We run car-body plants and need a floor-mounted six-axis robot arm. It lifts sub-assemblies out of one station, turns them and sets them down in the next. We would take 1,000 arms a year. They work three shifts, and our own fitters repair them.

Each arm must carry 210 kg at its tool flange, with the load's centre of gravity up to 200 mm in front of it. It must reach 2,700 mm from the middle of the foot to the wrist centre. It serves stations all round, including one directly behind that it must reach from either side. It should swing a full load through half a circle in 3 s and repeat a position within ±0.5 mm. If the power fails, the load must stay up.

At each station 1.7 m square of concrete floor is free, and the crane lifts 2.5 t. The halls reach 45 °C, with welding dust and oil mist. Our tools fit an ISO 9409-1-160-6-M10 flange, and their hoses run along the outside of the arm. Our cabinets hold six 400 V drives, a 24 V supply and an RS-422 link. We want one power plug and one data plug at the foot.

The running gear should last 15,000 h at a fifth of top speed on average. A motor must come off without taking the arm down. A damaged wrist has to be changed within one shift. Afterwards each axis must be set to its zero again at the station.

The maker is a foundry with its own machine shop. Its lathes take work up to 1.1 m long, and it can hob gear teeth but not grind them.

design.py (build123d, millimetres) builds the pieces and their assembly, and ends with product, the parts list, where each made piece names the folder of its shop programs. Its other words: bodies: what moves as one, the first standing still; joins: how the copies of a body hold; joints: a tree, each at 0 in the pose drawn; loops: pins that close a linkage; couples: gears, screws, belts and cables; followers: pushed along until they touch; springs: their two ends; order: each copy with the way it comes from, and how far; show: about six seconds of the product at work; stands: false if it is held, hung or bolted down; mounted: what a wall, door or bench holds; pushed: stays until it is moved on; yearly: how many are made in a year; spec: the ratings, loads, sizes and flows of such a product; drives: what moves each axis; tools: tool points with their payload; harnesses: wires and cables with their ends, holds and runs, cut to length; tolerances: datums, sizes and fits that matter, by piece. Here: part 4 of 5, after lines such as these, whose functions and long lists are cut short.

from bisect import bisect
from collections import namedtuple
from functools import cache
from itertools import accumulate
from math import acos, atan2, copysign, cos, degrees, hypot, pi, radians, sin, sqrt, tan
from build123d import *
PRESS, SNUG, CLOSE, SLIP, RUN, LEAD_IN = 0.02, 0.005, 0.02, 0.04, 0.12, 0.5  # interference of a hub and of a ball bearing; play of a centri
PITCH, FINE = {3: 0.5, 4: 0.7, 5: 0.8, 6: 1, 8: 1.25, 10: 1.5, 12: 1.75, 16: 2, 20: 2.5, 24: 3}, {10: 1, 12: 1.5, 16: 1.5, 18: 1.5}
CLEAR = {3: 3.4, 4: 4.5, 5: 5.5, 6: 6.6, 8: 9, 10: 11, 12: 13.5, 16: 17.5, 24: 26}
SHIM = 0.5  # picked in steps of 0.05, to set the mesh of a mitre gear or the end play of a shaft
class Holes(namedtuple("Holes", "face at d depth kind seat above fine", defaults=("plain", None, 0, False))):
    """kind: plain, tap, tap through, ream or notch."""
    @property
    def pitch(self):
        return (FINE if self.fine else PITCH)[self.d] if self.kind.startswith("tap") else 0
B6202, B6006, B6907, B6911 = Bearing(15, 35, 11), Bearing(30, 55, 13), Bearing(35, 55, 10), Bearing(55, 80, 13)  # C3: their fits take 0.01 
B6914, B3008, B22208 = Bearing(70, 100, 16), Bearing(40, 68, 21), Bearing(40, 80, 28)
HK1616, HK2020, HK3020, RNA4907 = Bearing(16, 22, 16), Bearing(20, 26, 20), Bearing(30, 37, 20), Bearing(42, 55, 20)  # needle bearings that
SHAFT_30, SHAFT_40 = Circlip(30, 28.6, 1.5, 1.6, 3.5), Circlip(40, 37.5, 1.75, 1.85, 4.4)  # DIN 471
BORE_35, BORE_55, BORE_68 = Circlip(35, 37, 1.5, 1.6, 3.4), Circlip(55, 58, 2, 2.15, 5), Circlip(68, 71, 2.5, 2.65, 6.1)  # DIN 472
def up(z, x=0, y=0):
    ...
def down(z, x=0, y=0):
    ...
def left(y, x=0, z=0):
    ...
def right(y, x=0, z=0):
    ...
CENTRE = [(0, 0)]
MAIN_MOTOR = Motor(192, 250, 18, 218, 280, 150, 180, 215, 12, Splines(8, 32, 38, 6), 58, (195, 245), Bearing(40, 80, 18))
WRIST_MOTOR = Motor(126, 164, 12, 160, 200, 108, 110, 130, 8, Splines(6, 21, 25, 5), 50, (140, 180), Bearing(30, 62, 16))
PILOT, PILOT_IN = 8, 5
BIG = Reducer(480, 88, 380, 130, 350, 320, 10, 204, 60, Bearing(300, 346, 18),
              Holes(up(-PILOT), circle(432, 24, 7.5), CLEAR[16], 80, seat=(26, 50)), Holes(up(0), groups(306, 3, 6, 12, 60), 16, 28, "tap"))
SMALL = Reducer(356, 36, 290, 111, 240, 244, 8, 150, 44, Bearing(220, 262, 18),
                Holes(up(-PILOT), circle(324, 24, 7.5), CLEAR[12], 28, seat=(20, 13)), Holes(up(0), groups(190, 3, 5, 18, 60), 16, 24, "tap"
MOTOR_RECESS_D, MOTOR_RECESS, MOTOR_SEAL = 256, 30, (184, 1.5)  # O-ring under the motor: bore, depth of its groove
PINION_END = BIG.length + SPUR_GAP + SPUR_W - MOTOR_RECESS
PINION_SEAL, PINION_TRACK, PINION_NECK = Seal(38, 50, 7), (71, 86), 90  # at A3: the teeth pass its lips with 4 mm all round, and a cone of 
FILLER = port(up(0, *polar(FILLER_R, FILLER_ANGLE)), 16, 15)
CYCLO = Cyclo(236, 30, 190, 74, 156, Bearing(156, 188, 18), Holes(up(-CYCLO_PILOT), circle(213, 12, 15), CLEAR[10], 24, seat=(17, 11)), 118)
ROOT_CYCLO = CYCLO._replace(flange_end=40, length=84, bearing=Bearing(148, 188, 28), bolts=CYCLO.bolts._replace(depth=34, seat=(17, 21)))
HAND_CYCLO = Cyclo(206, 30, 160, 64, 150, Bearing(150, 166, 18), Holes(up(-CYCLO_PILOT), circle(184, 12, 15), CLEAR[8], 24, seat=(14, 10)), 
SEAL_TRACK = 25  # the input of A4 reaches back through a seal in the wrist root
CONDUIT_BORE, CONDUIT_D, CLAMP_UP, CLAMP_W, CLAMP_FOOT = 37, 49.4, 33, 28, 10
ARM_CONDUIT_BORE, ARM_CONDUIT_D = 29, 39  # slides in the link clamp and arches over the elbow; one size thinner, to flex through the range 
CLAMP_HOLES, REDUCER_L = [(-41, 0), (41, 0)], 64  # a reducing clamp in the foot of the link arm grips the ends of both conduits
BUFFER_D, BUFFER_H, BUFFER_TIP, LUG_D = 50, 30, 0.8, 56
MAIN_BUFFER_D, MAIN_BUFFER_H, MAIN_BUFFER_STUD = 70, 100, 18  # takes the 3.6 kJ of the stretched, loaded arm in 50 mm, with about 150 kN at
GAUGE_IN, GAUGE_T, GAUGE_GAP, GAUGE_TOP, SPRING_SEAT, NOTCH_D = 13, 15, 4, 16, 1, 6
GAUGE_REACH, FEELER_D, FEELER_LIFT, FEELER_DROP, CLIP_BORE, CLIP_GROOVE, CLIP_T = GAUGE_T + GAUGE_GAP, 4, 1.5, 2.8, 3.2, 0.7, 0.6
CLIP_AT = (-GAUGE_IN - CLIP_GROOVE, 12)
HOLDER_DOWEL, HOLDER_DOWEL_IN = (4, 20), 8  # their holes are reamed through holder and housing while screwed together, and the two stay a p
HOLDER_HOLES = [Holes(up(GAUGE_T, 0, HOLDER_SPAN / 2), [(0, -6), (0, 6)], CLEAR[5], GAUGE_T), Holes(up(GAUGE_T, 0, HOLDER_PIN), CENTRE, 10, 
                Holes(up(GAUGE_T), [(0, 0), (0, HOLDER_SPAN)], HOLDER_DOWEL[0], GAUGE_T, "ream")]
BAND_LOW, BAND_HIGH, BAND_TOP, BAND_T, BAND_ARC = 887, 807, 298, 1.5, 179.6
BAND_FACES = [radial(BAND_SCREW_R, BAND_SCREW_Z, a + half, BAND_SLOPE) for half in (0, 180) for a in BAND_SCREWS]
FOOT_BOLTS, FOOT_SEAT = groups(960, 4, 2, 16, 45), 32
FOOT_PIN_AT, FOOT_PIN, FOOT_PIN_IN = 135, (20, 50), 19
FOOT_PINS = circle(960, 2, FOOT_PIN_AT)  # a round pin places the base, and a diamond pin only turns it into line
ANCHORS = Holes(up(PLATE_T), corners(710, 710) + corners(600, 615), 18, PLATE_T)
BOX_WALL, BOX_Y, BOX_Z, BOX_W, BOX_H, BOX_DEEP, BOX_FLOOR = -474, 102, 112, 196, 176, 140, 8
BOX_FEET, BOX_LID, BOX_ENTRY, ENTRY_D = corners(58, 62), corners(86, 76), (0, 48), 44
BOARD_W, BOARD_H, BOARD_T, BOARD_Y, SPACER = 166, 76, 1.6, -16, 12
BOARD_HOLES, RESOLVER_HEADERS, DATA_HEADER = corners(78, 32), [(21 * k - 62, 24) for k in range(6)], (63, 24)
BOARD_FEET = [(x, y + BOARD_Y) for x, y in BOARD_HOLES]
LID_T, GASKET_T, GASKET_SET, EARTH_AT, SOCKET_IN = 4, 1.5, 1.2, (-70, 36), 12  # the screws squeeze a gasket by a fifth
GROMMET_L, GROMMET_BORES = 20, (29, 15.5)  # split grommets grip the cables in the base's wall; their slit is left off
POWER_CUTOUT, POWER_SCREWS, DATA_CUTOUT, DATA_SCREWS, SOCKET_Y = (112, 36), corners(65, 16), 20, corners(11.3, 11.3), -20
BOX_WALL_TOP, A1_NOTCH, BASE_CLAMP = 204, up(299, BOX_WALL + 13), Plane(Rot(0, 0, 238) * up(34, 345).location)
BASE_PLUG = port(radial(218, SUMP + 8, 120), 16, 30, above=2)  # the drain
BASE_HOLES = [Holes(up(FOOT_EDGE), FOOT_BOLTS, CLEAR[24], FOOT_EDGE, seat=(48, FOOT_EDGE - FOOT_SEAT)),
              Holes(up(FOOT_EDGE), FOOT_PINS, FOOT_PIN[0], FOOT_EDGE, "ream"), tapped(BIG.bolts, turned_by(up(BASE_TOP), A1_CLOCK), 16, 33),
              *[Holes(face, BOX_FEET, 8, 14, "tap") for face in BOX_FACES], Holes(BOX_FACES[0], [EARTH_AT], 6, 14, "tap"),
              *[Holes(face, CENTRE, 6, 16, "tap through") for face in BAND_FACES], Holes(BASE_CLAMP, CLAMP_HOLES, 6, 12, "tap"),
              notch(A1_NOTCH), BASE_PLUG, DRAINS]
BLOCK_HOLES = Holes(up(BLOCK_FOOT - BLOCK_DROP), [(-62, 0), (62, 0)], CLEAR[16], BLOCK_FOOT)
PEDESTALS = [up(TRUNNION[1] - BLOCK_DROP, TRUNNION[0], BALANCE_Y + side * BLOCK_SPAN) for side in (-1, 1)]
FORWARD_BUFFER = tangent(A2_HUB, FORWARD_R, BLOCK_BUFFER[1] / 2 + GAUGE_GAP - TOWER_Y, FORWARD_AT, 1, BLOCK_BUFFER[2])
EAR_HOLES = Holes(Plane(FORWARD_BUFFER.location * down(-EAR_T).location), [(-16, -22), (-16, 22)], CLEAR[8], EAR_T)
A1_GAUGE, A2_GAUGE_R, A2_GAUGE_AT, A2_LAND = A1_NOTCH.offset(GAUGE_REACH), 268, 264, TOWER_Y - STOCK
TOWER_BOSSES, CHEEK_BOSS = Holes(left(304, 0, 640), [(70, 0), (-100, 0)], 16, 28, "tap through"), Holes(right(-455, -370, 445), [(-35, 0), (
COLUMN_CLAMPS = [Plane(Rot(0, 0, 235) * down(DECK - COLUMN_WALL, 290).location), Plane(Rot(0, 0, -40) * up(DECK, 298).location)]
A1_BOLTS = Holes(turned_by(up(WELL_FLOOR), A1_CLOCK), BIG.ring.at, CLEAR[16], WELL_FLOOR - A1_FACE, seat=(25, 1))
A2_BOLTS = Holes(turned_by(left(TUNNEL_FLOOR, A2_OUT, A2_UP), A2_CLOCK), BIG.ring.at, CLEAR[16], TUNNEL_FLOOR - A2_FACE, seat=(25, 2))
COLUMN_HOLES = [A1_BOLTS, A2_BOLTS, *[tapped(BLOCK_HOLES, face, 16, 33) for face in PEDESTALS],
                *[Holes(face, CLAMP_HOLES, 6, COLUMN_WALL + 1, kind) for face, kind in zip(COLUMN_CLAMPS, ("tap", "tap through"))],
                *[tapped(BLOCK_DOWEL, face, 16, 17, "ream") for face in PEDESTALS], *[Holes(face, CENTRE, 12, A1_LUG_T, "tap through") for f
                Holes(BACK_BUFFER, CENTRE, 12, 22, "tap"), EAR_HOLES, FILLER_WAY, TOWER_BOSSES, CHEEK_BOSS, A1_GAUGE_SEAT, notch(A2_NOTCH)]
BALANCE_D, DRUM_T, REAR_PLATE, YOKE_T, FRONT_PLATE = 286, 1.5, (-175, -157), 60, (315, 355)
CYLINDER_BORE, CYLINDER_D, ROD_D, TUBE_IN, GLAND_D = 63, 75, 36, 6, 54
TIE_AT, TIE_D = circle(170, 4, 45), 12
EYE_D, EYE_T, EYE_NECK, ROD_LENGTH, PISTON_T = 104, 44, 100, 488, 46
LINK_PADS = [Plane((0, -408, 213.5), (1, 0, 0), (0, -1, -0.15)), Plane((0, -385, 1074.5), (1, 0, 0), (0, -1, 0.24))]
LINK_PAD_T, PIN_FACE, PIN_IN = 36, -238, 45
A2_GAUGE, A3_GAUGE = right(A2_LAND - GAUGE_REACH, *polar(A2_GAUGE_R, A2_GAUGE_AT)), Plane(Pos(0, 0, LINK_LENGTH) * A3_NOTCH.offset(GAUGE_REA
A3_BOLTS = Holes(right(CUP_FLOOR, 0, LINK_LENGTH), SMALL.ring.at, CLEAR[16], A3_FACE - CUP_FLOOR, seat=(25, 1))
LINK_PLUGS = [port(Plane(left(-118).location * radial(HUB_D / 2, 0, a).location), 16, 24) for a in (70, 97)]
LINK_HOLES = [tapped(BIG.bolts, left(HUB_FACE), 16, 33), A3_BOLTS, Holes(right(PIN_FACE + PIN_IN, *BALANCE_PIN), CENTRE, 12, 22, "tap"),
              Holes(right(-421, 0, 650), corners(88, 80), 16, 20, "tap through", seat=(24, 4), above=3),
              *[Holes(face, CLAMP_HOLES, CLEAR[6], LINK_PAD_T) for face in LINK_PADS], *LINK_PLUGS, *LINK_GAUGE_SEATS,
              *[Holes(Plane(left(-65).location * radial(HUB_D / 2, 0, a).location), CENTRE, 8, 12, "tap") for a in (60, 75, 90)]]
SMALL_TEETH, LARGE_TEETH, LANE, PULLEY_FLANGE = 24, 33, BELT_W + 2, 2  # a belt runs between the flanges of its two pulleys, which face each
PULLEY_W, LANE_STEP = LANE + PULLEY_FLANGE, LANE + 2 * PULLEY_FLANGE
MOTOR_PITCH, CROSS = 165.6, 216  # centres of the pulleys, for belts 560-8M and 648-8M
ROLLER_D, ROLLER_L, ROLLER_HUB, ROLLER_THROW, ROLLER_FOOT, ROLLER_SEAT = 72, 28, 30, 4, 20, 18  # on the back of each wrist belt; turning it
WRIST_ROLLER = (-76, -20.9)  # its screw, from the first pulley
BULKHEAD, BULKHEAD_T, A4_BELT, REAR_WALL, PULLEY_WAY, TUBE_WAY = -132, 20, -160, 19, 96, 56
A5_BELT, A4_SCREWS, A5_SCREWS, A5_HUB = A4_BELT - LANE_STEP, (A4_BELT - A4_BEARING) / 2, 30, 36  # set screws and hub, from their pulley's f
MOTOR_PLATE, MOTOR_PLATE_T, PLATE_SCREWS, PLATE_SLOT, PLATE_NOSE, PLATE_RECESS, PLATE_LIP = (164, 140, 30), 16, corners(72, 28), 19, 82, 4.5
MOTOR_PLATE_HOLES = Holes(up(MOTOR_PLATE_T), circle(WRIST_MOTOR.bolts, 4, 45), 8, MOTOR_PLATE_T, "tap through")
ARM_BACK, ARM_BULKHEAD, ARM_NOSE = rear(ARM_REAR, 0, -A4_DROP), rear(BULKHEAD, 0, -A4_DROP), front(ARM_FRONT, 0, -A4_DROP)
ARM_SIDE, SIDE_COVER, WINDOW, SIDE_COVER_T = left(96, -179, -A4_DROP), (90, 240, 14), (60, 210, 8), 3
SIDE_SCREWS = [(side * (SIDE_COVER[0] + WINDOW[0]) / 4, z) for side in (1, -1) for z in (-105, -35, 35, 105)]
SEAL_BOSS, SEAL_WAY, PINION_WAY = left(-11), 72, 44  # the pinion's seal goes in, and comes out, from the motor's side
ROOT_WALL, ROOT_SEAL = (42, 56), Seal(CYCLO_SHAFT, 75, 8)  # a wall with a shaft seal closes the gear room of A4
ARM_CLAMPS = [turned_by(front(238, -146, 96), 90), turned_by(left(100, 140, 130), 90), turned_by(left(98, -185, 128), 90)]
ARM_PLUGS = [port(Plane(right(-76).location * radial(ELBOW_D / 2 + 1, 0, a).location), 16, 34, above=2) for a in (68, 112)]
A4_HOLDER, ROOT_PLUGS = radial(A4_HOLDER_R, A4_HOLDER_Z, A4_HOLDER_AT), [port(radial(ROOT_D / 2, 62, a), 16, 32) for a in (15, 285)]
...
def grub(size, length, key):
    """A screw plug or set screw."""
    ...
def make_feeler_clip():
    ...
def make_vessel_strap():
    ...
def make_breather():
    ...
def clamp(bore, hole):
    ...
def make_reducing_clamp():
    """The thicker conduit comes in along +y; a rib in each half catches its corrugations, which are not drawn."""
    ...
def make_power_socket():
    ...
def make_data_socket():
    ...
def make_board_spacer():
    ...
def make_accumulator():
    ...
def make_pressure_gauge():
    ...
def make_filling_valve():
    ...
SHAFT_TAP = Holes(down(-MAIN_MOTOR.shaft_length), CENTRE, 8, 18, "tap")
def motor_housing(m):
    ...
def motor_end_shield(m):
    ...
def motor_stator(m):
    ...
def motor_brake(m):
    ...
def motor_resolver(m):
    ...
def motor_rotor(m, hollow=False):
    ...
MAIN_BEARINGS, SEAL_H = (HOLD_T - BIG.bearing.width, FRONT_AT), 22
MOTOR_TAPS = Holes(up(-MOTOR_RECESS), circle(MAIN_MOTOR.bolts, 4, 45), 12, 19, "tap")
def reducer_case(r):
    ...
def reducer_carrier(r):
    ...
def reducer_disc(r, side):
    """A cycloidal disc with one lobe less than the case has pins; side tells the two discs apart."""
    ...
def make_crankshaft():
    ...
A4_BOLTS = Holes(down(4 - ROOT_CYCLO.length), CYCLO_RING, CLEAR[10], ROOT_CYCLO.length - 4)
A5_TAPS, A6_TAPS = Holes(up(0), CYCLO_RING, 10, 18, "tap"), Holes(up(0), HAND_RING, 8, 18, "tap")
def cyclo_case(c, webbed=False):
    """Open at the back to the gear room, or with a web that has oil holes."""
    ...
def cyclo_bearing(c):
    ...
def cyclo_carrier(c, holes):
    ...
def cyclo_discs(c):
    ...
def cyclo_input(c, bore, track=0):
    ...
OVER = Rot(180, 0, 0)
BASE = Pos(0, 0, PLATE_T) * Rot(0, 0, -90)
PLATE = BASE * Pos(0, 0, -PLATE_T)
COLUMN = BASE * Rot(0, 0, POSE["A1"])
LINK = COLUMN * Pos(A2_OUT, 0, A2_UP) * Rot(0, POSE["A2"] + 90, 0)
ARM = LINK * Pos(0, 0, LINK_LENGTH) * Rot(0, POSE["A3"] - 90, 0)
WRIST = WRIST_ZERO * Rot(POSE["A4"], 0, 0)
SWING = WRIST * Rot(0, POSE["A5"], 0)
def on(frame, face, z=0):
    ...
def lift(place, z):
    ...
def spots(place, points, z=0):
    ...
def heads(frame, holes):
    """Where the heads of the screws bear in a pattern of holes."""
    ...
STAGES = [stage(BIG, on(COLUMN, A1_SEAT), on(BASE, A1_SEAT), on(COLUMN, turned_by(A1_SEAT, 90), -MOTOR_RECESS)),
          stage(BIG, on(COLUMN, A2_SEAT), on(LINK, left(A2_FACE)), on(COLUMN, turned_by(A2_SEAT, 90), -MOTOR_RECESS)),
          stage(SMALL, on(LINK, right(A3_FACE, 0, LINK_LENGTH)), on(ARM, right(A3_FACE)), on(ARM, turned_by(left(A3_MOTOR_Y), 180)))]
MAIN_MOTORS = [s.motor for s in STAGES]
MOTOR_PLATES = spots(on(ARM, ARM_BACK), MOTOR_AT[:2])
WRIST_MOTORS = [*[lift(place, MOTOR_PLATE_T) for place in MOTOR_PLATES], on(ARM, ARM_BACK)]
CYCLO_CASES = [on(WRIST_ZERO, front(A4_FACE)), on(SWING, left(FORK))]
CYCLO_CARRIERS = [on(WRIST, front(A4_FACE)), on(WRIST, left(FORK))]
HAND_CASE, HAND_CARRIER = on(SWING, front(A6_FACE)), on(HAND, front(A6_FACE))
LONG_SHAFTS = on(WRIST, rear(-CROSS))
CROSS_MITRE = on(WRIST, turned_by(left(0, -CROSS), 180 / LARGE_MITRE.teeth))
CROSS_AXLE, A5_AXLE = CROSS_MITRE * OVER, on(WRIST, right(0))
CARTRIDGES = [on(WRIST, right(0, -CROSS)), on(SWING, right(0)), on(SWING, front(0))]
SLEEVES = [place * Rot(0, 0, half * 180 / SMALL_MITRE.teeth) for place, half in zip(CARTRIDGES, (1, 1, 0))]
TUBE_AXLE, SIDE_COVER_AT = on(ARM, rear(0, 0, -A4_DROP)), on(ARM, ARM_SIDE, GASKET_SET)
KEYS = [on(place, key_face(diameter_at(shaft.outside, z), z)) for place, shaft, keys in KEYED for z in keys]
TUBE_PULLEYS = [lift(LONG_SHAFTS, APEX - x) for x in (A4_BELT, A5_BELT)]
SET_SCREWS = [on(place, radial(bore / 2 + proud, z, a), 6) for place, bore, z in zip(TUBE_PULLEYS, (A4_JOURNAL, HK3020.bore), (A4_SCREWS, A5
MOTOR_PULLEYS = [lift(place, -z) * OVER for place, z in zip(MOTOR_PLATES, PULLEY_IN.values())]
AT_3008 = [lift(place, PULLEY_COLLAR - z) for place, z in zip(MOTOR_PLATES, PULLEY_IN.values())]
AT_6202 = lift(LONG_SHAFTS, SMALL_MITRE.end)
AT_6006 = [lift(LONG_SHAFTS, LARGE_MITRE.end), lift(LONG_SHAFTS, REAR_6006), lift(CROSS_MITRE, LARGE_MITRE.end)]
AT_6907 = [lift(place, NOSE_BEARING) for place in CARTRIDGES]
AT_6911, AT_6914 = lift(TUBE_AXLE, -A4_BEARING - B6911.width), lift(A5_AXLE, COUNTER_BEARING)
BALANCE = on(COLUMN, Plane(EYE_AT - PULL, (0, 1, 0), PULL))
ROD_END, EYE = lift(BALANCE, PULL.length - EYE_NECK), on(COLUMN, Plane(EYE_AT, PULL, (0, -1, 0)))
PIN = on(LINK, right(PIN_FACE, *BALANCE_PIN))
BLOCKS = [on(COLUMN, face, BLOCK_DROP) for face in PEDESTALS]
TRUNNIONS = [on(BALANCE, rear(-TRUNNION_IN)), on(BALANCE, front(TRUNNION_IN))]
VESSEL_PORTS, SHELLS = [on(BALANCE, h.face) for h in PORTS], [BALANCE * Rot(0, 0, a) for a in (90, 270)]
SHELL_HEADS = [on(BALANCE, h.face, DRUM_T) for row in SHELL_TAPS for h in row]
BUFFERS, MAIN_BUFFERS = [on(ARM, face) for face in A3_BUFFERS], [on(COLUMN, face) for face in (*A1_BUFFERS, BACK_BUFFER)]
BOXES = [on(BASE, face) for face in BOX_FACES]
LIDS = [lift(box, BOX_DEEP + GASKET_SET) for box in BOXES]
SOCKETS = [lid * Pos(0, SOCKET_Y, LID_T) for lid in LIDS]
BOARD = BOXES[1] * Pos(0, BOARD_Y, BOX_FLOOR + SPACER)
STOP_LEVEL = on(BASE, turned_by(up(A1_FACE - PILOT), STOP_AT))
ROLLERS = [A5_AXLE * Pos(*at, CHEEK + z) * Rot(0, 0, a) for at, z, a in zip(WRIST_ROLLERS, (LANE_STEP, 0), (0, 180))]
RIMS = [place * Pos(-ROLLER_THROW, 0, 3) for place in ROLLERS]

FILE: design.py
GROMMETS = [box * Pos(*BOX_ENTRY, -GROMMET_L - 2) for box in BOXES]
ROOT_AT, COVER_AT, CAP_AT, HUB_AT = on(ARM, ARM_NOSE), on(WRIST, right(-CHEEK), GASKET_SET), on(WRIST, left(0, -CROSS)), on(WRIST, left(LEFT_CHEEK))
CLAMPS = [on(BASE, BASE_CLAMP), *[on(COLUMN, face) for face in COLUMN_CLAMPS], *[on(ARM, face) for face in ARM_CLAMPS[:2]]]
LINK_CLAMPS = [on(LINK, face, -LINK_PAD_T) * OVER for face in LINK_PADS]
CABLE_CLAMP = on(ARM, ARM_CLAMPS[2])
HOLDERS = [on(ROOT_AT, A4_HOLDER), on(SWING, A6_HOLDER)]
GAUGES = [on(COLUMN, A1_GAUGE), on(LINK, A2_GAUGE), on(LINK, A3_GAUGE), *heads(HOLDERS[0], HOLDER_HOLES[1]), *heads(WRIST, A5_GAUGE), *heads(HOLDERS[1], HOLDER_HOLES[1])]
PLUGS = [on(BASE, BASE_PLUG.face, -1), *[on(s.carrier, FILLER.face) for s in STAGES[:2]],
         *[on(frame, h.face, -1) for frame, ports in ((LINK, LINK_PLUGS), (ARM, ARM_PLUGS), (ROOT_AT, ROOT_PLUGS), (SWING, SWING_PLUGS), (WRIST, [WRIST_DRAIN])) for h in ports], lift(CAP_AT, CAP_FACE + 8)]
SMALL_PLUGS = [on(BALANCE, face, -1) for face in OIL_WAYS]


def each(piece, places):
    return [place * piece for place in places]


if __name__ == "__main__":
    assembly = Compound(children=[
        PLATE * make_floor_plate(),  # Floor plate-1
        *each(stud(16, 70), spots(PLATE, ANCHORS.at, 70)),  # Anchor stud
        *each(ring(17, 30, 3), heads(PLATE, ANCHORS)),  # Anchor washer
        *each(nut(16, 24, 14.8), spots(BASE, ANCHORS.at, 3)),  # Anchor nut
        BASE * Pos(*FOOT_PINS[0], -FOOT_PIN_IN) * dowel(*FOOT_PIN),  # Locating pin-1
        BASE * Pos(*FOOT_PINS[1], -FOOT_PIN_IN) * Rot(0, 0, FOOT_PIN_AT) * make_diamond_pin(),  # Diamond pin-1
        BASE * make_base(),  # Base-1
        *each(ring(25, 44, 4), spots(BASE, FOOT_BOLTS, FOOT_SEAT)),  # Foot washer
        *each(hex_bolt(24, 65), spots(BASE, FOOT_BOLTS, FOOT_SEAT + 4)),  # Foot bolt
        *each(make_band_half(), [BASE, BASE * Rot(0, 0, 180)]),  # Band half
        *each(button_screw(12), [on(BASE, face, BAND_T) for face in BAND_FACES]),  # Band screw
        GROMMETS[0] * ring(GROMMET_BORES[0], ENTRY_D + 2.5, GROMMET_L),  # Power grommet-1
        GROMMETS[1] * ring(GROMMET_BORES[1], ENTRY_D + 3.5, GROMMET_L),  # Data grommet-1
        *each(make_box(), BOXES),  # Junction box
        *each(cap_screw(8, 20), [p for box in BOXES for p in spots(box, BOX_FEET, BOX_FLOOR)]),  # Box screw
        *each(make_box_gasket(), [lift(box, BOX_DEEP - (GASKET_T - GASKET_SET) / 2) for box in BOXES]),  # Box gasket
        LIDS[0] * make_power_lid(),  # Power lid-1
        LIDS[1] * make_data_lid(),  # Data lid-1
        *each(button_screw(16), [p for lid in LIDS for p in spots(lid, BOX_LID, LID_T)]),  # Lid screw
        SOCKETS[0] * make_power_socket(),  # Power socket-1
        SOCKETS[1] * make_data_socket(),  # Data socket-1
        *each(cap_screw(4, 8), spots(SOCKETS[0], POWER_SCREWS, 4)),  # Power socket screw
        *each(cap_screw(3, 8), spots(SOCKETS[1], DATA_SCREWS, 4)),  # Data socket screw
        BOXES[0] * Pos(*EARTH_AT, BOX_FLOOR + 1) * cap_screw(6, 20),  # Earth screw-1
        *each(make_board_spacer(), spots(BOXES[1], BOARD_FEET, BOX_FLOOR)),  # Board spacer
        BOARD * make_converter_board(),  # Converter board-1
        *each(cap_screw(3, 6), spots(BOARD, BOARD_HOLES, BOARD_T)),  # Board screw
        *each(reducer_case(BIG), [s.case for s in STAGES[:2]]),  # Main reducer case
        *each(reducer_carrier(BIG), [s.carrier for s in STAGES[:2]]),  # Main reducer carrier
        *each(reducer_disc(BIG, 1), [s.discs[0] for s in STAGES[:2]]),  # Main reducer rear disc
        *each(reducer_disc(BIG, -1), [s.discs[1] for s in STAGES[:2]]),  # Main reducer front disc
        *each(outer_ring(BIG.bearing), [lift(s.case, z - BIG.length) for s in STAGES[:2] for z in MAIN_BEARINGS]),  # Main reducer bearing cup
        *each(inner_ring(BIG.bearing), [lift(s.case, z - BIG.length) for s in STAGES[:2] for z in MAIN_BEARINGS]),  # Main reducer bearing cone
        *each(lip_seal(BIG.carrier - 0.9, BIG.carrier + SEAL_H, 8), [lift(s.case, -PILOT - 9) for s in STAGES[:2]]),  # Main reducer seal
        *each(o_ring(BIG.body - 5, 3), [lift(s.case, -BIG.flange_end - 10) for s in STAGES[:2]]),  # Main reducer O-ring
        *each(o_ring(MOTOR_SEAL[0], 2), [lift(s.motor, -MOTOR_SEAL[1] / 2) for s in STAGES[:2]]),  # Motor O-ring
        STAGES[2].case * reducer_case(SMALL),  # Elbow reducer case-1
        STAGES[2].carrier * reducer_carrier(SMALL),  # Elbow reducer carrier-1
        STAGES[2].discs[0] * reducer_disc(SMALL, 1),  # Elbow reducer rear disc-1
        STAGES[2].discs[1] * reducer_disc(SMALL, -1),  # Elbow reducer front disc-1
        *each(outer_ring(SMALL.bearing), [lift(STAGES[2].case, z - SMALL.length) for z in MAIN_BEARINGS]),  # Elbow reducer bearing cup
        *each(inner_ring(SMALL.bearing), [lift(STAGES[2].case, z - SMALL.length) for z in MAIN_BEARINGS]),  # Elbow reducer bearing cone
        lift(STAGES[2].case, -PILOT - 9) * lip_seal(SMALL.carrier - 0.9, SMALL.carrier + SEAL_H, 8),  # Elbow reducer seal-1
        lift(STAGES[2].case, -SMALL.flange_end - 10) * o_ring(SMALL.body - 5, 3),  # Elbow reducer O-ring-1
        *each(make_crankshaft(), STAGES[0].cranks + STAGES[1].cranks),  # Main reducer crankshaft
        *each(make_crankshaft(), STAGES[2].cranks),  # Elbow reducer crankshaft
        *each(cap_screw(16, 60), heads(STAGES[0].case, BIG.bolts) + heads(STAGES[1].case, BIG.bolts)),  # Main case bolt
        *each(cap_screw(16, 55), heads(COLUMN, A1_BOLTS) + heads(COLUMN, A2_BOLTS) + heads(LINK, A3_BOLTS)),  # Carrier bolt
        *each(cap_screw(12, 40), heads(STAGES[2].case, SMALL.bolts)),  # Elbow case bolt
        *each(motor_housing(MAIN_MOTOR), MAIN_MOTORS),  # Main motor housing
        *each(motor_end_shield(MAIN_MOTOR), MAIN_MOTORS),  # Main motor end shield
        *each(motor_stator(MAIN_MOTOR), MAIN_MOTORS),  # Main motor stator
        *each(motor_brake(MAIN_MOTOR), MAIN_MOTORS),  # Main motor brake
        *each(motor_resolver(MAIN_MOTOR), MAIN_MOTORS),  # Main motor resolver
        *each(ring(*MAIN_MOTOR.bearing), [lift(place, z) for place in MAIN_MOTORS for z in (2, MAIN_MOTOR.body)]),  # Main motor bearing
        *each(motor_rotor(MAIN_MOTOR), [s.pinion * OVER for s in STAGES]),  # Main motor rotor
        *each(make_input_pinion(), [s.pinion for s in STAGES]),  # Input pinion
        *each(cap_screw(8, 80), [lift(s.pinion, PINION_END) for s in STAGES]),  # Pinion screw
        *each(cap_screw(12, 35), [p for place in MAIN_MOTORS for p in spots(place, MOTOR_TAPS.at, MAIN_MOTOR.flange)]),  # Main motor screw
        lift(STOP_LEVEL, 0.1) * make_trailing_stop(),  # Trailing stop-1
        COLUMN * make_column(),  # Rotating column-1
        *each(buffer(MAIN_BUFFER_D, MAIN_BUFFER_H, 12, MAIN_BUFFER_STUD), MAIN_BUFFERS),  # Main buffer
        on(COLUMN, FORWARD_BUFFER) * make_block_buffer(),  # Block buffer-1
        *each(cap_screw(8, 70), heads(COLUMN, EAR_HOLES)),  # Buffer screw
        *each(hex_bolt(16, 20), heads(COLUMN, TOWER_BOSSES)),  # Tower screw
        LINK * make_link_arm(),  # Link arm-1
        ARM * make_forearm(),  # Forearm-1
        on(ARM, SEAL_BOSS, PINION_SEAL_SEAT.bottom) * shaft_seal(PINION_SEAL),  # Pinion seal-1
        on(ARM, ARM_SIDE, (GASKET_SET - GASKET_T) / 2) * make_side_gasket(),  # Side gasket-1
        SIDE_COVER_AT * make_side_cover(),  # Side cover-1
        *each(cap_screw(5, 16), spots(SIDE_COVER_AT, SIDE_SCREWS, SIDE_COVER_T)),  # Side cover screw
        *each(buffer(BUFFER_D, BUFFER_H, 10, 16), BUFFERS),  # Stop buffer
        *each(buffer(WRIST_BUFFER_D, WRIST_BUFFER_H, 6, 8), [on(WRIST, face) for face in A5_BUFFERS]),  # Wrist buffer
        *each(make_gauge_holder(), HOLDERS),  # Gauge holder
        *each(dowel(*HOLDER_DOWEL), [p for place in HOLDERS for p in spots(place, HOLDER_HOLES[2].at, -HOLDER_DOWEL_IN)]),  # Holder dowel
        *each(cap_screw(5, 25), [p for place in HOLDERS for p in heads(place, HOLDER_HOLES[0])]),  # Holder screw
        *each(make_gauge_cartridge(), GAUGES),  # Gauge cartridge
        *each(make_feeler(), GAUGES[:3] + GAUGES[4:]),  # Feeler
        GAUGES[3] * make_long_feeler(),  # Long feeler-1
        *each(ring(5.5, 6.5, CLIP_AT[1] + CLIP_GROOVE - CLIP_T - SPRING_SEAT), [lift(place, SPRING_SEAT) for place in GAUGES]),  # Feeler spring
        *each(make_feeler_clip(), [lift(place, z + CLIP_GROOVE - CLIP_T) for place in GAUGES for z in CLIP_AT]),  # Feeler clip
        *each(grub(16, 12, 8), PLUGS),  # Oil plug
        *each(grub(10, 8, 5), SMALL_PLUGS),  # Small plug
        BALANCE * make_front_plate(),  # Balance front plate-1
        BALANCE * make_yoke(),  # Balance yoke-1
        BALANCE * make_rear_plate(),  # Balance rear plate-1
        BALANCE * make_cylinder_tube(),  # Cylinder tube-1
        lift(BALANCE, TUBE_ENDS[1] - TUBE_SEAL[1] / 2) * o_ring(TUBE_SEAL[0], 2),  # Tube seal-1
        lift(BALANCE, GLAND_AT) * make_rod_gland(),  # Rod gland-1
        lift(BALANCE, GLAND_AT + GLAND_SEAL[1]) * o_ring(GLAND_SEAL[0], 2),  # Gland O-ring-1
        lift(BALANCE, GLAND_AT + ROD_SEAL_AT) * ring(ROD_D - 1, *ROD_SEAL),  # Rod seal-1
        lift(BALANCE, GLAND_AT + WIPER_AT) * make_wiper(),  # Rod wiper-1
        *each(make_front_drum(), SHELLS),  # Front drum
        *each(button_screw(10), SHELL_HEADS),  # Drum screw
        lift(BALANCE, DRUMS["rear"][0]) * make_rear_drum(),  # Rear drum-1
        *each(stud(TIE_D, 540), spots(BALANCE, TIE_AT, FRONT_PLATE[1] - 4)),  # Tie rod
        *each(nut(TIE_D, 18, 10.8), [p for z in (YOKE_T / 2, -YOKE_T / 2 - 10.8, REAR_PLATE[0] - 10.8) for p in spots(BALANCE, TIE_AT, z)]),  # Tie nut
        lift(BALANCE, REAR_PLATE[0]) * OVER * make_breather(),  # Breather-1
        *each(ring(18.7, BONDED_SEAL[18], BONDED_T), VESSEL_PORTS[:2]),  # Accumulator seal
        VESSEL_PORTS[2] * ring(16.7, BONDED_SEAL[16], BONDED_T),  # Valve seal-1
        VESSEL_PORTS[3] * ring(12.7, BONDED_SEAL[12], BONDED_T),  # Gauge seal-1
        *each(make_accumulator(), [lift(place, BONDED_T) for place in VESSEL_PORTS[:2]]),  # Accumulator
        lift(BALANCE, CUSHION_AT - CUSHION_L / 2) * ring(CYLINDER_D - 0.5, CUSHION_D, CUSHION_L),  # Cushion ring-1
        lift(BALANCE, CUSHION_AT - STRAP_W / 2) * make_vessel_strap(),  # Band clamp-1
        lift(VESSEL_PORTS[2], BONDED_T) * make_filling_valve(),  # Filling valve-1
        lift(VESSEL_PORTS[3], BONDED_T) * make_pressure_gauge(),  # Pressure gauge-1
        ROD_END * make_piston_rod(),  # Piston rod-1
        lift(ROD_END, -ROD_LENGTH) * make_piston(),  # Piston-1
        lift(ROD_END, SPIGOT_SEAL[1]) * o_ring(SPIGOT_SEAL[0], 2),  # Piston O-ring-1
        lift(ROD_END, PISTON_GROOVE - ROD_LENGTH) * ring(PISTON_SEAL[0], CYLINDER_BORE + 1, PISTON_SEAL[1]),  # Piston seal-1
        lift(ROD_END, GUIDE_GROOVE - ROD_LENGTH) * ring(GUIDE_RING[0], CYLINDER_BORE - SLIP, GUIDE_RING[1]),  # Guide strip-1
        EYE * make_rod_eye(),  # Rod eye-1
        lift(EYE, -B22208.width / 2) * outer_ring(B22208),  # Eye bearing outer-1
        lift(EYE, -B22208.width / 2) * inner_ring(B22208),  # Eye bearing inner-1
        PIN * make_eye_spacer(),  # Eye spacer-1
        PIN * make_eye_pin(),  # Eye pin-1
        lift(PIN, PIN_HEAD + 8) * cap_screw(12, 110),  # Eye pin screw-1
        *each(make_trunnion_pin(), TRUNNIONS),  # Trunnion pin
        *each(dowel(16, 28), [on(COLUMN, face, -16) for face in PEDESTALS]),  # Block dowel

        *each(make_trunnion_block(), BLOCKS),  # Trunnion block
        *each(make_trunnion_bush(), [lift(place, BUSH_AT) for place in TRUNNIONS]),  # Trunnion bush
        *each(cap_screw(16, 60), [p for block in BLOCKS for p in heads(block, BLOCK_HOLES)]),  # Block bolt
        MOTOR_PLATES[0] * make_a4_motor_plate(),  # A4 motor plate-1
        MOTOR_PLATES[1] * make_a5_motor_plate(),  # A5 motor plate-1
        *each(ring(8.4, 16, 1.6), [p for place in WRIST_MOTORS[:2] for p in spots(place, PLATE_SCREWS)]),  # Plate washer
        *each(cap_screw(8, 35), [p for place in WRIST_MOTORS[:2] for p in spots(place, PLATE_SCREWS, 1.6)]),  # Plate screw
        *each(motor_housing(WRIST_MOTOR), WRIST_MOTORS),  # Wrist motor housing
        *each(motor_end_shield(WRIST_MOTOR), WRIST_MOTORS),  # Wrist motor end shield
        *each(motor_stator(WRIST_MOTOR), WRIST_MOTORS),  # Wrist motor stator
        *each(motor_brake(WRIST_MOTOR), WRIST_MOTORS),  # Wrist motor brake
        *each(motor_resolver(WRIST_MOTOR), WRIST_MOTORS),  # Wrist motor resolver
        *each(ring(*WRIST_MOTOR.bearing), [lift(place, z) for place in WRIST_MOTORS for z in (2, WRIST_MOTOR.body)]),  # Wrist motor bearing
        *each(motor_rotor(WRIST_MOTOR), WRIST_MOTORS[:2]),  # Wrist motor rotor
        WRIST_MOTORS[2] * motor_rotor(WRIST_MOTOR, hollow=True),  # Wrist motor hollow rotor-1
        *each(cap_screw(8, 25), [p for place in WRIST_MOTORS for p in spots(place, MOTOR_PLATE_HOLES.at, WRIST_MOTOR.flange)]),  # Wrist motor screw
        MOTOR_PULLEYS[0] * make_a4_motor_pulley(),  # A4 motor pulley-1
        MOTOR_PULLEYS[1] * make_a5_motor_pulley(),  # A5 motor pulley-1
        *each(inner_ring(B3008), AT_3008),  # Bearing 3008 inner
        *each(outer_ring(B3008), AT_3008),  # Bearing 3008 outer
        *each(circlip(BORE_68), [lift(place, B3008.width) for place in AT_3008]),  # Plate circlip
        *each(circlip(SHAFT_40), [lift(place, B3008.width) for place in AT_3008]),  # Pulley circlip
        *each(make_shaft_pulley(), [lift(CROSS_AXLE, OUTER_BELT), lift(A5_AXLE, OUTER_BELT + LANE_STEP) * OVER]),  # Shaft pulley
        *each(make_sleeve_pulley(), [lift(SLEEVES[0], INNER_BELT), lift(SLEEVES[1], INNER_BELT + LANE_STEP) * OVER]),  # Sleeve pulley
        TUBE_PULLEYS[0] * make_a4_pulley(),  # A4 pulley-1
        TUBE_PULLEYS[1] * make_a5_pulley(),  # A5 pulley-1
        *each(grub(5, 6, 2.5), SET_SCREWS),  # Set screw
        *each(belt(LARGE_TEETH, SMALL_TEETH, MOTOR_PITCH), [lift(TUBE_AXLE, PULLEY_FLANGE - x) * Rot(0, 0, a) for x, a in ((A4_BELT, -90), (A5_BELT, 90))]),  # Rear belt
        *each(belt(SMALL_TEETH, SMALL_TEETH, CROSS, WRIST_ROLLER), [lift(A5_AXLE, OUTER_BELT + PULLEY_FLANGE), A5_AXLE * Pos(-CROSS, 0, SLEEVE_END) * Rot(0, 180, 0)]),  # Wrist belt
        *each(make_roller_hub(), ROLLERS),  # Tension roller hub
        *each(ring(ROLLER_HUB + 0.1, ROLLER_D, LANE + 2), RIMS),  # Tension roller
        lift(ROLLERS[0], -LANE_STEP) * make_roller_spacer(),  # Roller spacer-1
        lift(ROLLERS[1], ROLLER_SEAT) * cap_screw(8, 30),  # Roller screw-1
        lift(ROLLERS[0], ROLLER_SEAT) * cap_screw(8, 55),  # Long roller screw-1
        LONG_SHAFTS * make_a4_tube(),  # A4 drive tube-1
        LONG_SHAFTS * make_a5_tube(),  # A5 drive tube-1
        *each(needle_bearing(HK1616), [lift(LONG_SHAFTS, z) for z in STEADIES]),  # Steady bearing
        lift(LONG_SHAFTS, A5_NOSE) * shaft_seal(A6_SEAL),  # A6 shaft seal-1
        lift(LONG_SHAFTS, BUSH_END - TUBE_SHAFT_SEAL.width) * shaft_seal(TUBE_SHAFT_SEAL),  # A5 shaft seal-1
        LONG_SHAFTS * make_a6_shaft(),  # A6 drive shaft-1
        CROSS_AXLE * make_cross_shaft(),  # Cross shaft-1
        A5_AXLE * make_a5_shaft(),  # A5 input shaft-1
        *each(make_key(), KEYS),  # Key
        *each(make_large_mitre(), [LONG_SHAFTS, CROSS_MITRE]),  # Large mitre gear
        LONG_SHAFTS * make_small_mitre(),  # Small mitre gear-1
        *each(make_mitre_sleeve(), SLEEVES),  # Mitre gear sleeve
        *each(make_sleeve_mitre(), SLEEVES),  # Sleeve mitre gear
        *each(ring(30.1, 42, SHIM), [lift(AT_6006[k], z) for k, z in ((0, -SHIM), (2, -SHIM), (1, B6006.width), (2, B6006.width))]),  # Large mitre shim
        lift(AT_6202, -SHIM) * ring(15.1, 22, SHIM),  # Small mitre shim-1
        *each(ring(30.1, 42, SHIM), [lift(place, NOSE_BEARING - SHIM) for place in SLEEVES]),  # Sleeve mitre shim
        *each(ring(45, 54.9, SHIM), [lift(place, CARTRIDGE_CLIP) for place in CARTRIDGES]),  # Sleeve shim
        *each(circlip(BORE_55), [lift(place, CARTRIDGE_CLIP - BORE_55.t) for place in CARTRIDGES]),  # Sleeve circlip
        lift(CROSS_MITRE, CROSS_CLIP) * circlip(SHAFT_30),  # Cross shaft circlip-1
        lift(AT_6006[2], -BORE_55.t) * circlip(BORE_55),  # Cap circlip-1
        lift(AT_6202, B6202.width) * ring(*SUPPORT_RING),  # Support ring-1
        lift(AT_6202, -BORE_35.t) * circlip(BORE_35),  # Gear circlip-1
        *each(make_cartridge(), CARTRIDGES),  # Bearing cartridge
        *each(shaft_seal(CARTRIDGE_SEAL), [lift(place, CARTRIDGE_SEAL_AT) for place in CARTRIDGES[:2]]),  # Cartridge seal
        *each(cap_screw(5, 16), [p for place in CARTRIDGES for p in heads(place, CARTRIDGE_HOLES)]),  # Cartridge screw
        LONG_SHAFTS * make_input_bush(),  # Input bush-1
        AT_6202 * inner_ring(B6202),  # Bearing 6202 inner-1
        AT_6202 * outer_ring(B6202),  # Bearing 6202 outer-1
        *each(inner_ring(B6006), AT_6006),  # Bearing 6006 inner
        *each(outer_ring(B6006), AT_6006),  # Bearing 6006 outer
        *each(inner_ring(B6907), AT_6907),  # Bearing 6907 inner
        *each(outer_ring(B6907), AT_6907),  # Bearing 6907 outer
        *each(needle_bearing(RNA4907, oversize=0), [lift(place, CARTRIDGE_NEEDLES) for place in CARTRIDGES]),  # Cartridge needle bearing
        AT_6911 * inner_ring(B6911),  # Bearing 6911 inner-1
        AT_6911 * outer_ring(B6911),  # Bearing 6911 outer-1
        AT_6914 * inner_ring(B6914),  # Bearing 6914 inner-1
        AT_6914 * outer_ring(B6914),  # Bearing 6914 outer-1
        lift(A5_AXLE, CHEEK) * make_bearing_retainer(),  # Bearing retainer-1
        *each(button_screw(16), spots(A5_AXLE, RETAINER_SCREWS, CHEEK + RETAINER[2])),  # Retainer screw
        *each(needle_bearing(HK2020), [lift(place, SLEEVE_NEEDLES) for place in SLEEVES[:2]]),  # Needle bearing
        *each(ring(SLEEVE_SEAL.shaft - 0.7, SLEEVE_SEAL.d, SLEEVE_SEAL.width), [lift(place, SLEEVE_NEEDLES + HK2020.width) for place in SLEEVES[:2]]),  # Sleeve seal
        lift(LONG_SHAFTS, TUBE_NEEDLES) * needle_bearing(HK3020),  # Tube needle bearing-1
        ROOT_AT * make_wrist_root(),  # Wrist root-1
        lift(ROOT_AT, ROOT_WALL[1]) * OVER * shaft_seal(ROOT_SEAL),  # Root seal-1
        *each(cap_screw(10, 100), heads(ROOT_AT, ROOT_HOLES[0])),  # Root bolt
        CYCLO_CASES[0] * cyclo_case(ROOT_CYCLO),  # A4 reducer case-1
        CYCLO_CASES[1] * cyclo_case(CYCLO, webbed=True),  # A5 reducer case-1
        CYCLO_CASES[0] * cyclo_bearing(ROOT_CYCLO),  # A4 reducer bearing-1
        CYCLO_CASES[1] * cyclo_bearing(CYCLO),  # A5 reducer bearing-1
        CYCLO_CARRIERS[0] * cyclo_discs(ROOT_CYCLO),  # A4 reducer discs-1
        CYCLO_CARRIERS[1] * cyclo_discs(CYCLO),  # A5 reducer discs-1
        CYCLO_CARRIERS[0] * cyclo_carrier(ROOT_CYCLO, A4_BOLTS),  # A4 reducer carrier-1
        CYCLO_CARRIERS[1] * cyclo_carrier(CYCLO, A5_TAPS),  # A5 reducer carrier-1
        CYCLO_CARRIERS[0] * cyclo_input(ROOT_CYCLO, A4_JOURNAL, SEAL_TRACK),  # A4 reducer input-1
        CYCLO_CARRIERS[1] * cyclo_input(CYCLO, A5_INPUT_BORE),  # A5 reducer input-1
        *each(cap_screw(10, 35), heads(CYCLO_CASES[0], ROOT_CYCLO.bolts) + heads(CYCLO_CASES[1], CYCLO.bolts)),  # Wrist case bolt
        *each(cap_screw(10, 100), heads(CYCLO_CARRIERS[0], A4_BOLTS)),  # A4 carrier bolt
        *each(cap_screw(10, 50), heads(HUB_AT, A5_BOLTS)),  # A5 carrier bolt
        WRIST * make_wrist_body(),  # Wrist body-1
        CAP_AT * make_cross_cap(),  # Cross shaft cap-1
        HUB_AT * make_hub_cover(),  # Hub cover-1
        *each(cap_screw(5, 12), heads(CAP_AT, CAP_HOLES)),  # Cap screw
        on(WRIST, right(-CHEEK), (GASKET_SET - GASKET_T) / 2) * make_cover_gasket(),  # Cover gasket-1
        COVER_AT * make_belt_cover(),  # Belt cover-1
        *each(cap_screw(6, 35), heads(COVER_AT, COVER_HOLES)),  # Cover screw
        SWING * make_swing_housing(),  # Swing housing-1
        HAND_CASE * cyclo_case(HAND_CYCLO),  # A6 reducer case-1
        HAND_CASE * cyclo_bearing(HAND_CYCLO),  # A6 reducer bearing-1
        HAND_CARRIER * cyclo_discs(HAND_CYCLO),  # A6 reducer discs-1
        HAND_CARRIER * cyclo_carrier(HAND_CYCLO, A6_TAPS),  # A6 reducer carrier-1
        HAND_CASE * cyclo_input(HAND_CYCLO, B6907.bore - SNUG),  # A6 reducer input-1
        *each(cap_screw(8, 30), heads(HAND_CASE, HAND_CYCLO.bolts)),  # A6 case bolt
        HAND_CARRIER * make_tool_flange(),  # Tool flange-1
        *each(cap_screw(8, 35), heads(HAND_CARRIER, TOOL_HOLES[0])),  # Flange screw
        *each(clamp(CONDUIT_D, CLEAR[6]), CLAMPS[:3]),  # Conduit clamp
        *each(clamp(ARM_CONDUIT_D, CLEAR[6]), CLAMPS[3:]),  # Arm clamp
        LINK_CLAMPS[0] * make_reducing_clamp(),  # Reducing clamp-1
        LINK_CLAMPS[1] * clamp(CONDUIT_D, 6),  # Link clamp-1
        CABLE_CLAMP * clamp(21, CLEAR[6]),  # Cable clamp-1
        *each(cap_screw(6, 20), [p for place in (*CLAMPS, CABLE_CLAMP) for p in spots(place, CLAMP_HOLES, CLAMP_FOOT)]),  # Clamp screw
        *each(cap_screw(6, 45), [p for face in LINK_PADS for p in spots(on(LINK, face), CLAMP_HOLES)]),  # Link clamp screw
    ])


# ================================================================ the product
def copies(name, first, last=None):
    return [f"{name}-{k}" for k in range(first, (last or first) + 1)]


def batch(name, k, size):
    """The k-th set of so many copies."""
    return copies(name, size * (k - 1) + 1, size * k)


def point(place, x=0, y=0, z=0):
    return [round(v, 4) for v in (place * Pos(x, y, z)).position]


def way(place, x=0, y=0, z=1):
    return [round(v, 7) for v in (place * Pos(x, y, z)).position - place.position]


def threads(*patterns):
    return [{"male": False, "d": h.d, "pitch": h.pitch, "from": point(h.face.location, x, y), "to": point(h.face.location, x, y, -h.depth)} for h in patterns for x, y in h.at]


def male(size, low, high=0, series=PITCH):
    return [{"male": True, "d": size, "pitch": series[size], "from": [0, 0, high], "to": [0, 0, low]}]


def made(folder, material, finish, **more):
    return {"folder": folder, "material": material, "finish": finish, **more}


def bought(name, grams, finish="steel", material="steel", **more):
    return {"bought": name, "grams": grams, "finish": finish, "material": material, **more}


def screw(size, length):
    return {"bought": f"ISO4762 M{size}x{length}", "finish": "blackened steel"}


ORANGE, BLACK, DARK = "#c8481a paint", "#141416 paint", "#38363c paint"
# The foundry heat-treats the A356 castings to T6 before they are machined; their route sheets leave that out
IRON, ALLOY, BAR, STRONG_BAR = "ductile iron", "aluminium A356", "aluminium 6061-T6", "aluminium 7075-T6"
MILD, SHEET, C45, TOUGH, GEAR_STEEL = "mild steel S235", "steel DC01", "steel C45", "alloy steel 42CrMo4", "case-hardening steel 16MnCr5"
BRONZE, STAINLESS, NBR = "phosphor bronze", "stainless steel 303", "rubber NBR"
MAIN_SERVO = "AC servo motor 400 V, 27 N m and 16 A standing, 15.6 N m and 4.9 kW at 3000 rpm, with 24 V 60 N m brake, resolver and winding sensor"
WRIST_SERVO = "AC servo motor 400 V, 11 N m and 6.5 A standing, 7.3 N m and 2.3 kW at 3000 rpm, with 24 V 24 N m brake, resolver and winding sensor"
WRIST_GEAR = "hollow cycloidal reducer 118:1, 1600 N m, with seals and a cross-roller bearing for a tilting moment of 2500 N m"
ROOT_GEAR = "hollow cycloidal reducer 118:1, 1600 N m, with seals and a cross-roller bearing 148x188x28 for a tilting moment of 5000 N m"
TENSIONER = "ball-bearing tension roller 72x24 on an eccentric hub, for M8"
HAND_GEAR = "cycloidal reducer 97:1, 890 N m, with cross-roller bearing and seals"


def motor_pieces(kind, name, grams, **rotor):
    parts = {"housing": (0.2, BLACK, BAR), "end shield": (0.06, BLACK, BAR), "stator": (0.38, "copper", "steel"), "rotor": (0.2, "steel", "steel"),
             "brake": (0.11, "blackened steel", "steel"), "resolver": (0.02, "brass", "steel"), "bearing": (0.015, "steel", "steel")}
    return {f"{kind} motor {part}": bought(name, round(share * grams), finish, material, **(rotor if part == "rotor" else {})) for part, (share, finish, material) in parts.items()}


def reducer_pieces(kind, name, case, carrier, lobed, cup, carrier_taps):
    return {f"{kind} reducer case": bought(name, case, BLACK), f"{kind} reducer carrier": bought(name, carrier, threads=threads(*carrier_taps)),
            f"{kind} reducer rear disc": bought(name, lobed), f"{kind} reducer front disc": bought(name, lobed), f"{kind} reducer crankshaft": bought(name, 2300),
            f"{kind} reducer bearing cup": bought(name, cup), f"{kind} reducer bearing cone": bought(name, cup // 2),
            f"{kind} reducer seal": bought(name, 90, "black rubber", "rubber FKM"), f"{kind} reducer O-ring": bought(name, 12, "black rubber", "rubber FKM")}


pieces = {
    "Floor plate": made("floor_plate", MILD, DARK), "Base": made("base", IRON, ORANGE), "Band half": made("band_half", SHEET, BLACK),
    "Junction box": made("junction_box", ALLOY, BLACK), "Box gasket": made("box_gasket", NBR, "black rubber"),
    "Power lid": made("power_lid", MILD, BLACK), "Data lid": made("data_lid", MILD, BLACK), "Converter board": made("converter_board", "FR4", "green plastic"),
    "Trailing stop": made("trailing_stop", IRON, BLACK), "Gauge holder": made("gauge_holder", MILD, ORANGE),
    "Feeler": made("feeler", STAINLESS, "stainless steel"), "Long feeler": made("long_feeler", STAINLESS, "stainless steel"),
    "Rotating column": made("rotating_column", IRON, ORANGE), "Link arm": made("link_arm", IRON, ORANGE), "Forearm": made("forearm", ALLOY, ORANGE),
    "Input pinion": made("input_pinion", GEAR_STEEL, "steel"), "Gauge cartridge": made("gauge_cartridge", STAINLESS, "stainless steel", threads=male(10, -GAUGE_IN, -3)),
    "Balance front plate": made("balance_front_plate", STRONG_BAR, BLACK), "Balance yoke": made("balance_yoke", STRONG_BAR, BLACK),
    "Balance rear plate": made("balance_rear_plate", BAR, BLACK), "Cylinder tube": made("cylinder_tube", "structural steel S355", "steel"),
    "Rod gland": made("rod_gland", BRONZE, "bronze"), "Front drum": made("front_drum", SHEET, BLACK), "Rear drum": made("rear_drum", SHEET, BLACK),
    "Piston rod": made("piston_rod", TOUGH, "chrome", threads=male(ROD_THREAD, -ROD_LENGTH - PISTON_T, -ROD_LENGTH - SPIGOT_L - 6) + male(ROD_THREAD, 6, ROD_TIP)),
    "Piston": made("piston", "cast iron", "steel", threads=threads(PISTON_THREAD)), "Rod eye": made("rod_eye", IRON, ORANGE, threads=threads(EYE_HOLE)),
    "Eye spacer": made("eye_spacer", C45, "blackened steel"), "Eye pin": made("eye_pin", TOUGH, ORANGE), "Trunnion pin": made("trunnion_pin", TOUGH, "steel"),
    "Trunnion block": made("trunnion_block", IRON, ORANGE), "A4 motor plate": made("a4_motor_plate", ALLOY, ORANGE), "A5 motor plate": made("a5_motor_plate", ALLOY, ORANGE),
    "Side cover": made("side_cover", SHEET, ORANGE), "Side gasket": made("side_gasket", NBR, "black rubber"),
    "Roller spacer": made("roller_spacer", C45, "blackened steel"), "Bearing retainer": made("bearing_retainer", SHEET, "blackened steel"),
    "A4 motor pulley": made("a4_motor_pulley", C45, "blackened steel"), "A5 motor pulley": made("a5_motor_pulley", C45, "blackened steel"),
    "Shaft pulley": made("shaft_pulley", C45, "blackened steel"), "Sleeve pulley": made("sleeve_pulley", C45, "blackened steel"),
    "A4 pulley": made("a4_pulley", C45, "blackened steel"), "A5 pulley": made("a5_pulley", C45, "blackened steel"),
    "A4 drive tube": made("a4_drive_tube", C45, "steel"), "A5 drive tube": made("a5_drive_tube", C45, "steel"), "A6 drive shaft": made("a6_drive_shaft", "hardened shaft steel", "steel"),
    "Cross shaft": made("cross_shaft", GEAR_STEEL, "steel"), "A5 input shaft": made("a5_input_shaft", GEAR_STEEL, "steel"),
    "Mitre gear sleeve": made("mitre_gear_sleeve", GEAR_STEEL, "steel"), "Bearing cartridge": made("bearing_cartridge", C45, "steel"),
    "Input bush": made("input_bush", BAR, "aluminium"), "Wrist root": made("wrist_root", ALLOY, ORANGE), "Wrist body": made("wrist_body", ALLOY, ORANGE),
    "Cross shaft cap": made("cross_shaft_cap", BAR, ORANGE), "Hub cover": made("hub_cover", C45, ORANGE), "Cover gasket": made("cover_gasket", NBR, "black rubber"),
    "Belt cover": made("belt_cover", ALLOY, ORANGE), "Swing housing": made("swing_housing", ALLOY, ORANGE), "Tool flange": made("tool_flange", TOUGH, "blackened steel"),
    **reducer_pieces("Main", "two-stage cycloidal reducer 208:1, 7000 N m, under 1 arcmin", 52000, 38000, 9300, 1900, [BIG.ring, MOTOR_TAPS, FILLER]),
    **reducer_pieces("Elbow", "two-stage cycloidal reducer 209:1, 4900 N m, under 1 arcmin", 18000, 18000, 4700, 1300, [SMALL.ring]),
    **motor_pieces("Main", MAIN_SERVO, 26000, threads=threads(SHAFT_TAP)), **motor_pieces("Wrist", WRIST_SERVO, 12000), "Wrist motor hollow rotor": bought(WRIST_SERVO, 2200),
    "A4 reducer case": bought(ROOT_GEAR, 5450, ORANGE), "A4 reducer bearing": bought(ROOT_GEAR, 2200), "A4 reducer discs": bought(ROOT_GEAR, 3100),
    "A4 reducer carrier": bought(ROOT_GEAR, 6400), "A4 reducer input": bought(ROOT_GEAR, 1190),
    "A5 reducer case": bought(WRIST_GEAR, 4400, ORANGE), "A5 reducer bearing": bought(WRIST_GEAR, 1150), "A5 reducer discs": bought(WRIST_GEAR, 3100),
    "A5 reducer carrier": bought(WRIST_GEAR, 6000, threads=threads(A5_TAPS)), "A5 reducer input": bought(WRIST_GEAR, 1550),
    "A6 reducer case": bought(HAND_GEAR, 3200, ORANGE), "A6 reducer bearing": bought(HAND_GEAR, 520), "A6 reducer discs": bought(HAND_GEAR, 1650),
    "A6 reducer carrier": bought(HAND_GEAR, 3800, threads=threads(A6_TAPS)), "A6 reducer input": bought(HAND_GEAR, 1000),
    **{f"Bearing {size} {part}": bought(name, round(grams * share)) for part, share in (("inner", 0.3), ("outer", 0.7)) for size, name, grams in (
        (6202, "open ball bearing 6202 C3", 45), (6006, "open ball bearing 6006 C3", 116), (6907, "open ball bearing 6907 C3", 74),
        (6911, "sealed ball bearing 6911-2RS C3", 190), (6914, "sealed ball bearing 6914-2RS C3", 340), (3008, "sealed double-row angular contact ball bearing 3008-2RS, 40x68x21", 260))},
    **{f"{kind} mitre gear": bought(f"Zerol mitre gear, module {MITRE_MODULE}, {gear.teeth} teeth, case-hardened and ground to DIN 3965 grade 6, with a finished bore {bore}", grams)
       for kind, gear, bore, grams in (("Large", LARGE_MITRE, B6006.bore, 645), ("Small", SMALL_MITRE, B6202.bore, 210), ("Sleeve", SMALL_MITRE, SLEEVE_NOSE, 170))},
    "Small mitre shim": bought("shim ring DIN 988 15x22x0.5", 1), "Support ring": bought("support ring DIN 988 S 15x22x1.5", 2), "Large mitre shim": bought("shim ring DIN 988 30x42x0.5", 3),
    "Sleeve mitre shim": bought("shim ring DIN 988 30x42x0.5", 3), "Sleeve shim": bought("shim ring DIN 988 45x55x0.5", 3),
    **{f"{name} circlip": bought(f"circlip DIN {471 + (clip.groove > clip.d)} {clip.d}x{clip.t}", grams, "blackened steel", "spring steel", flexible=True) for name, clip, grams in (
        ("Cross shaft", SHAFT_30, 3.3), ("Sleeve", BORE_55, 8.3), ("Pulley", SHAFT_40, 6), ("Gear", BORE_35, 3.5), ("Cap", BORE_55, 8.3), ("Plate", BORE_68, 16))},
    **{f"{name} seal": bought(f"double-lip shaft seal {seal.shaft}x{seal.d}x{seal.width}", grams, "black rubber", "rubber FKM") for name, seal, grams in (
        ("Root", ROOT_SEAL, 22), ("Pinion", PINION_SEAL, 11), ("Cartridge", CARTRIDGE_SEAL, 11), ("A5 shaft", TUBE_SHAFT_SEAL, 20), ("A6 shaft", A6_SEAL, 2))},
    "Steady bearing": bought("drawn-cup needle bearing HK1616-2RS, sealed and greased for life", 14),
    "Trunnion bush": bought("flanged bush 40x44x26, steel-backed and PTFE-lined, free of maintenance", 65),
    "Eye bearing inner": bought("sealed spherical roller bearing BS2-2208-2RS, 40x80x28", 170), "Eye bearing outer": bought("sealed spherical roller bearing BS2-2208-2RS, 40x80x28", 400),
    "Sleeve seal": bought("lip seal G20x26x4", 2, "black rubber", NBR), "Needle bearing": bought("drawn-cup needle bearing HK2020", 24),
    "Tube needle bearing": bought("drawn-cup needle bearing HK3020-2RS, sealed and greased for life", 39),
    "Cartridge needle bearing": bought("needle bearing RNA4907-2RS, 42x55x20, sealed and greased for life", 107),
    **{f"{name} belt": bought(f"high-power toothed belt HTD {length}-8M-20 with aramid cords, for a working pull of 1400 N", grams, "black rubber", "rubber CR") for name, length, grams in (("Rear", 560, 56), ("Wrist", 648, 65))},
    "Tension roller hub": bought(TENSIONER, 110), "Tension roller": bought(TENSIONER, 330),
    "Key": bought("parallel key DIN 6885-3 6x4x18", 3),
    "Tube seal": bought("O-ring 71.6x2", 1, "black rubber", NBR), "Rod seal": bought("hydraulic rod seal 36x44x6.3", 4, "black rubber", NBR),
    "Rod wiper": bought("rod wiper 36x44x4", 2, "black rubber", NBR), "Guide strip": bought("piston guide strip 9.7x1.5, bronze-filled PTFE", 7, "bronze", "PTFE", flexible=True),
    "Piston seal": bought("hydraulic piston seal 63x55x6", 5, "black rubber", NBR), "Motor O-ring": bought("O-ring 184x2", 2, "black rubber", NBR),
    "Gland O-ring": bought("O-ring 51x2", 1, "black rubber", NBR), "Piston O-ring": bought("O-ring 25x2", 1, "black rubber", NBR),
    "Power grommet": bought("split cable grommet for a 44 mm hole, clamping 29 mm", 25, "black rubber", NBR),
    "Data grommet": bought("split cable grommet for a 44 mm hole, clamping 15.5 mm", 35, "black rubber", NBR),
    "Accumulator": bought("hydraulic diaphragm accumulator for nitrogen, 0.75 l, 330 bar, precharged to 100 bar, M18x1.5", 3000, BLACK, threads=male(18, -12, series=FINE)),
    "Filling valve": bought("filling valve with burst disc, 330 bar, M16x1.5", 70, "zinc steel", threads=male(16, -12, series=FINE)),
    "Pressure gauge": bought("pressure gauge 50 mm, 400 bar, M12x1.5", 150, "stainless steel", threads=male(12, -12, series=FINE)),
    **{f"{name} seal": bought(f"bonded sealing washer M{size}, 400 bar", grams, "zinc steel") for name, size, grams in (("Accumulator", 18, 2.4), ("Valve", 16, 2.2), ("Gauge", 12, 1.5))},
    "Breather": bought("breather with a sintered filter, M16x1.5", 22, "brass", "brass C360", threads=male(16, -9, series=FINE)),
    "Cushion ring": bought("rubber sleeve 75x87x30", 55, "black rubber", NBR), "Band clamp": bought("worm-drive band clamp 12 wide, for 190 to 210 mm", 65, "stainless steel", "stainless steel 304", flexible=True),
    "Feeler spring": bought("compression spring, wire 0.5, outside 6.5, free length 15", 0.3, "stainless steel", "stainless spring steel 301"), "Feeler clip": {"bought": "DIN6799 3.2"},
    "Stop buffer": bought("polyurethane stop buffer 50x30 on a steel plate, M10", 130, "black rubber", "TPU", threads=male(10, -16)),
    "Main buffer": bought("polyurethane stop buffer 70x100 on a steel plate, M12", 560, "black rubber", "TPU", threads=male(12, -MAIN_BUFFER_STUD)),
    "Block buffer": bought("polyurethane block buffer 50x85x80 on a steel plate, 2 x M8", 620, "black rubber", "TPU", threads=threads(BLOCK_BUFFER_TAPS)),
    "Wrist buffer": bought("polyurethane stop buffer 40x18 on a steel plate, M6", 42, "black rubber", "TPU", threads=male(6, -8)),
    "Oil plug": bought("magnetic screw plug M16x1.5 with thread seal", 16, "zinc steel", threads=male(16, -12, series=FINE)),
    "Small plug": bought("screw plug DIN 906 M10x1 with thread seal", 4, "zinc steel", threads=male(10, -8, series=FINE)),
    "Conduit clamp": bought("hinged conduit clamp, size 37", 60, "black plastic", "PA6"), "Cable clamp": bought("hinged cable clamp 21 mm", 70, "black plastic", "PA6"),
    "Arm clamp": bought("hinged conduit clamp, size 29", 65, "black plastic", "PA6"),
    "Link clamp": bought("hinged conduit clamp, size 37, with M6 inserts", 70, "black plastic", "PA6", threads=threads(Holes(down(0), CLAMP_HOLES, 6, CLAMP_FOOT, "tap"))),
    "Reducing clamp": bought("hinged reducing conduit clamp, sizes 37 and 29, with M6 inserts", 130, "black plastic", "PA6", threads=threads(Holes(down(0), CLAMP_HOLES, 6, CLAMP_FOOT, "tap"))),
    "Power socket": bought("heavy-duty bulkhead connector 24 B, 500 V, modules with 12 crimp contacts of 40 A and 24 of 16 A", 420, "grey paint", BAR),
    "Data socket": bought("M23 panel socket, 12 contacts", 45, "nickel", "brass C360"),

    "Board spacer": bought("hexagon spacer M3x12, male and female", 2, "brass", "brass C360", threads=male(3, -6) + threads(Holes(up(SPACER), CENTRE, 3, 7, "tap"))),
    "Anchor stud": {"bought": "ROD M16x70"}, "Anchor washer": {"bought": "ISO7089 M16"}, "Anchor nut": {"bought": "ISO4032 M16"},
    "Locating pin": {"bought": "ISO2338 20x50"}, "Plate washer": {"bought": "ISO7089 M8"}, "Set screw": {"bought": "ISO4026 M5x6"}, "Block dowel": {"bought": "ISO2338 16x28"},
    "Diamond pin": bought("hardened and ground diamond locating pin 20x50, shank s6, head e8", 85),
    "Holder dowel": {"bought": "ISO2338 4x20"}, "Retainer screw": {"bought": "ISO7380 M6x16"}, "Side cover screw": screw(5, 16),
    "Foot washer": {"bought": "ISO7089 M24"}, "Foot bolt": {"bought": "ISO4017 M24x65", "finish": "blackened steel"}, "Tower screw": {"bought": "ISO4017 M16x20", "finish": "blackened steel"},
    "Band screw": {"bought": "ISO7380 M6x12", "finish": "blackened steel"}, "Lid screw": {"bought": "ISO7380 M6x16"}, "Drum screw": {"bought": "ISO7380 M6x10", "finish": "blackened steel"},
    "Tie rod": {"bought": "ROD M12x540"}, "Tie nut": {"bought": "ISO4032 M12"},  # grade 8.8; the reducers' bolts are 10.9
    "Box screw": screw(8, 20), "Power socket screw": screw(4, 8), "Data socket screw": screw(3, 8), "Earth screw": screw(6, 20), "Board screw": screw(3, 6), "Main case bolt": screw(16, 60),
    "Carrier bolt": screw(16, 55), "Elbow case bolt": screw(12, 40), "Pinion screw": screw(8, 80), "Main motor screw": screw(12, 35),
    "Roller screw": screw(8, 30), "Long roller screw": screw(8, 55), "Eye pin screw": screw(12, 110), "Block bolt": screw(16, 60), "Plate screw": screw(8, 35), "Wrist motor screw": screw(8, 25), "Cartridge screw": screw(5, 16),
    "Root bolt": screw(10, 100), "Wrist case bolt": screw(10, 35), "A4 carrier bolt": screw(10, 100), "A5 carrier bolt": screw(10, 50), "Cap screw": screw(5, 12), "Buffer screw": screw(8, 70), "Holder screw": screw(5, 25),
    "Cover screw": screw(6, 35), "A6 case bolt": screw(8, 30), "Flange screw": screw(8, 35), "Clamp screw": screw(6, 20), "Link clamp screw": screw(6, 45),
}
for name, holes in (("Base", BASE_HOLES), ("Rotating column", COLUMN_HOLES), ("Link arm", LINK_HOLES), ("Forearm", ARM_HOLES), ("Wrist root", ROOT_HOLES),
                    ("Wrist body", WRIST_HOLES), ("Swing housing", SWING_HOLES), ("Gauge holder", HOLDER_HOLES)):
    pieces[name]["threads"] = threads(*[h for h in holes if h.kind.startswith("tap")])


# ---------------------------------------------------------------- what moves as one
def geared(axis, part, size=1):
    """Copies of a part of the reducer of axis 1, 2 or 3."""
    return batch(f"Main reducer {part}", axis, size) if axis < 3 else batch(f"Elbow reducer {part}", 1, size)


def case_side(axis):
    return geared(axis, "case") + geared(axis, "bearing cup", 2) + geared(axis, "seal") + geared(axis, "O-ring")
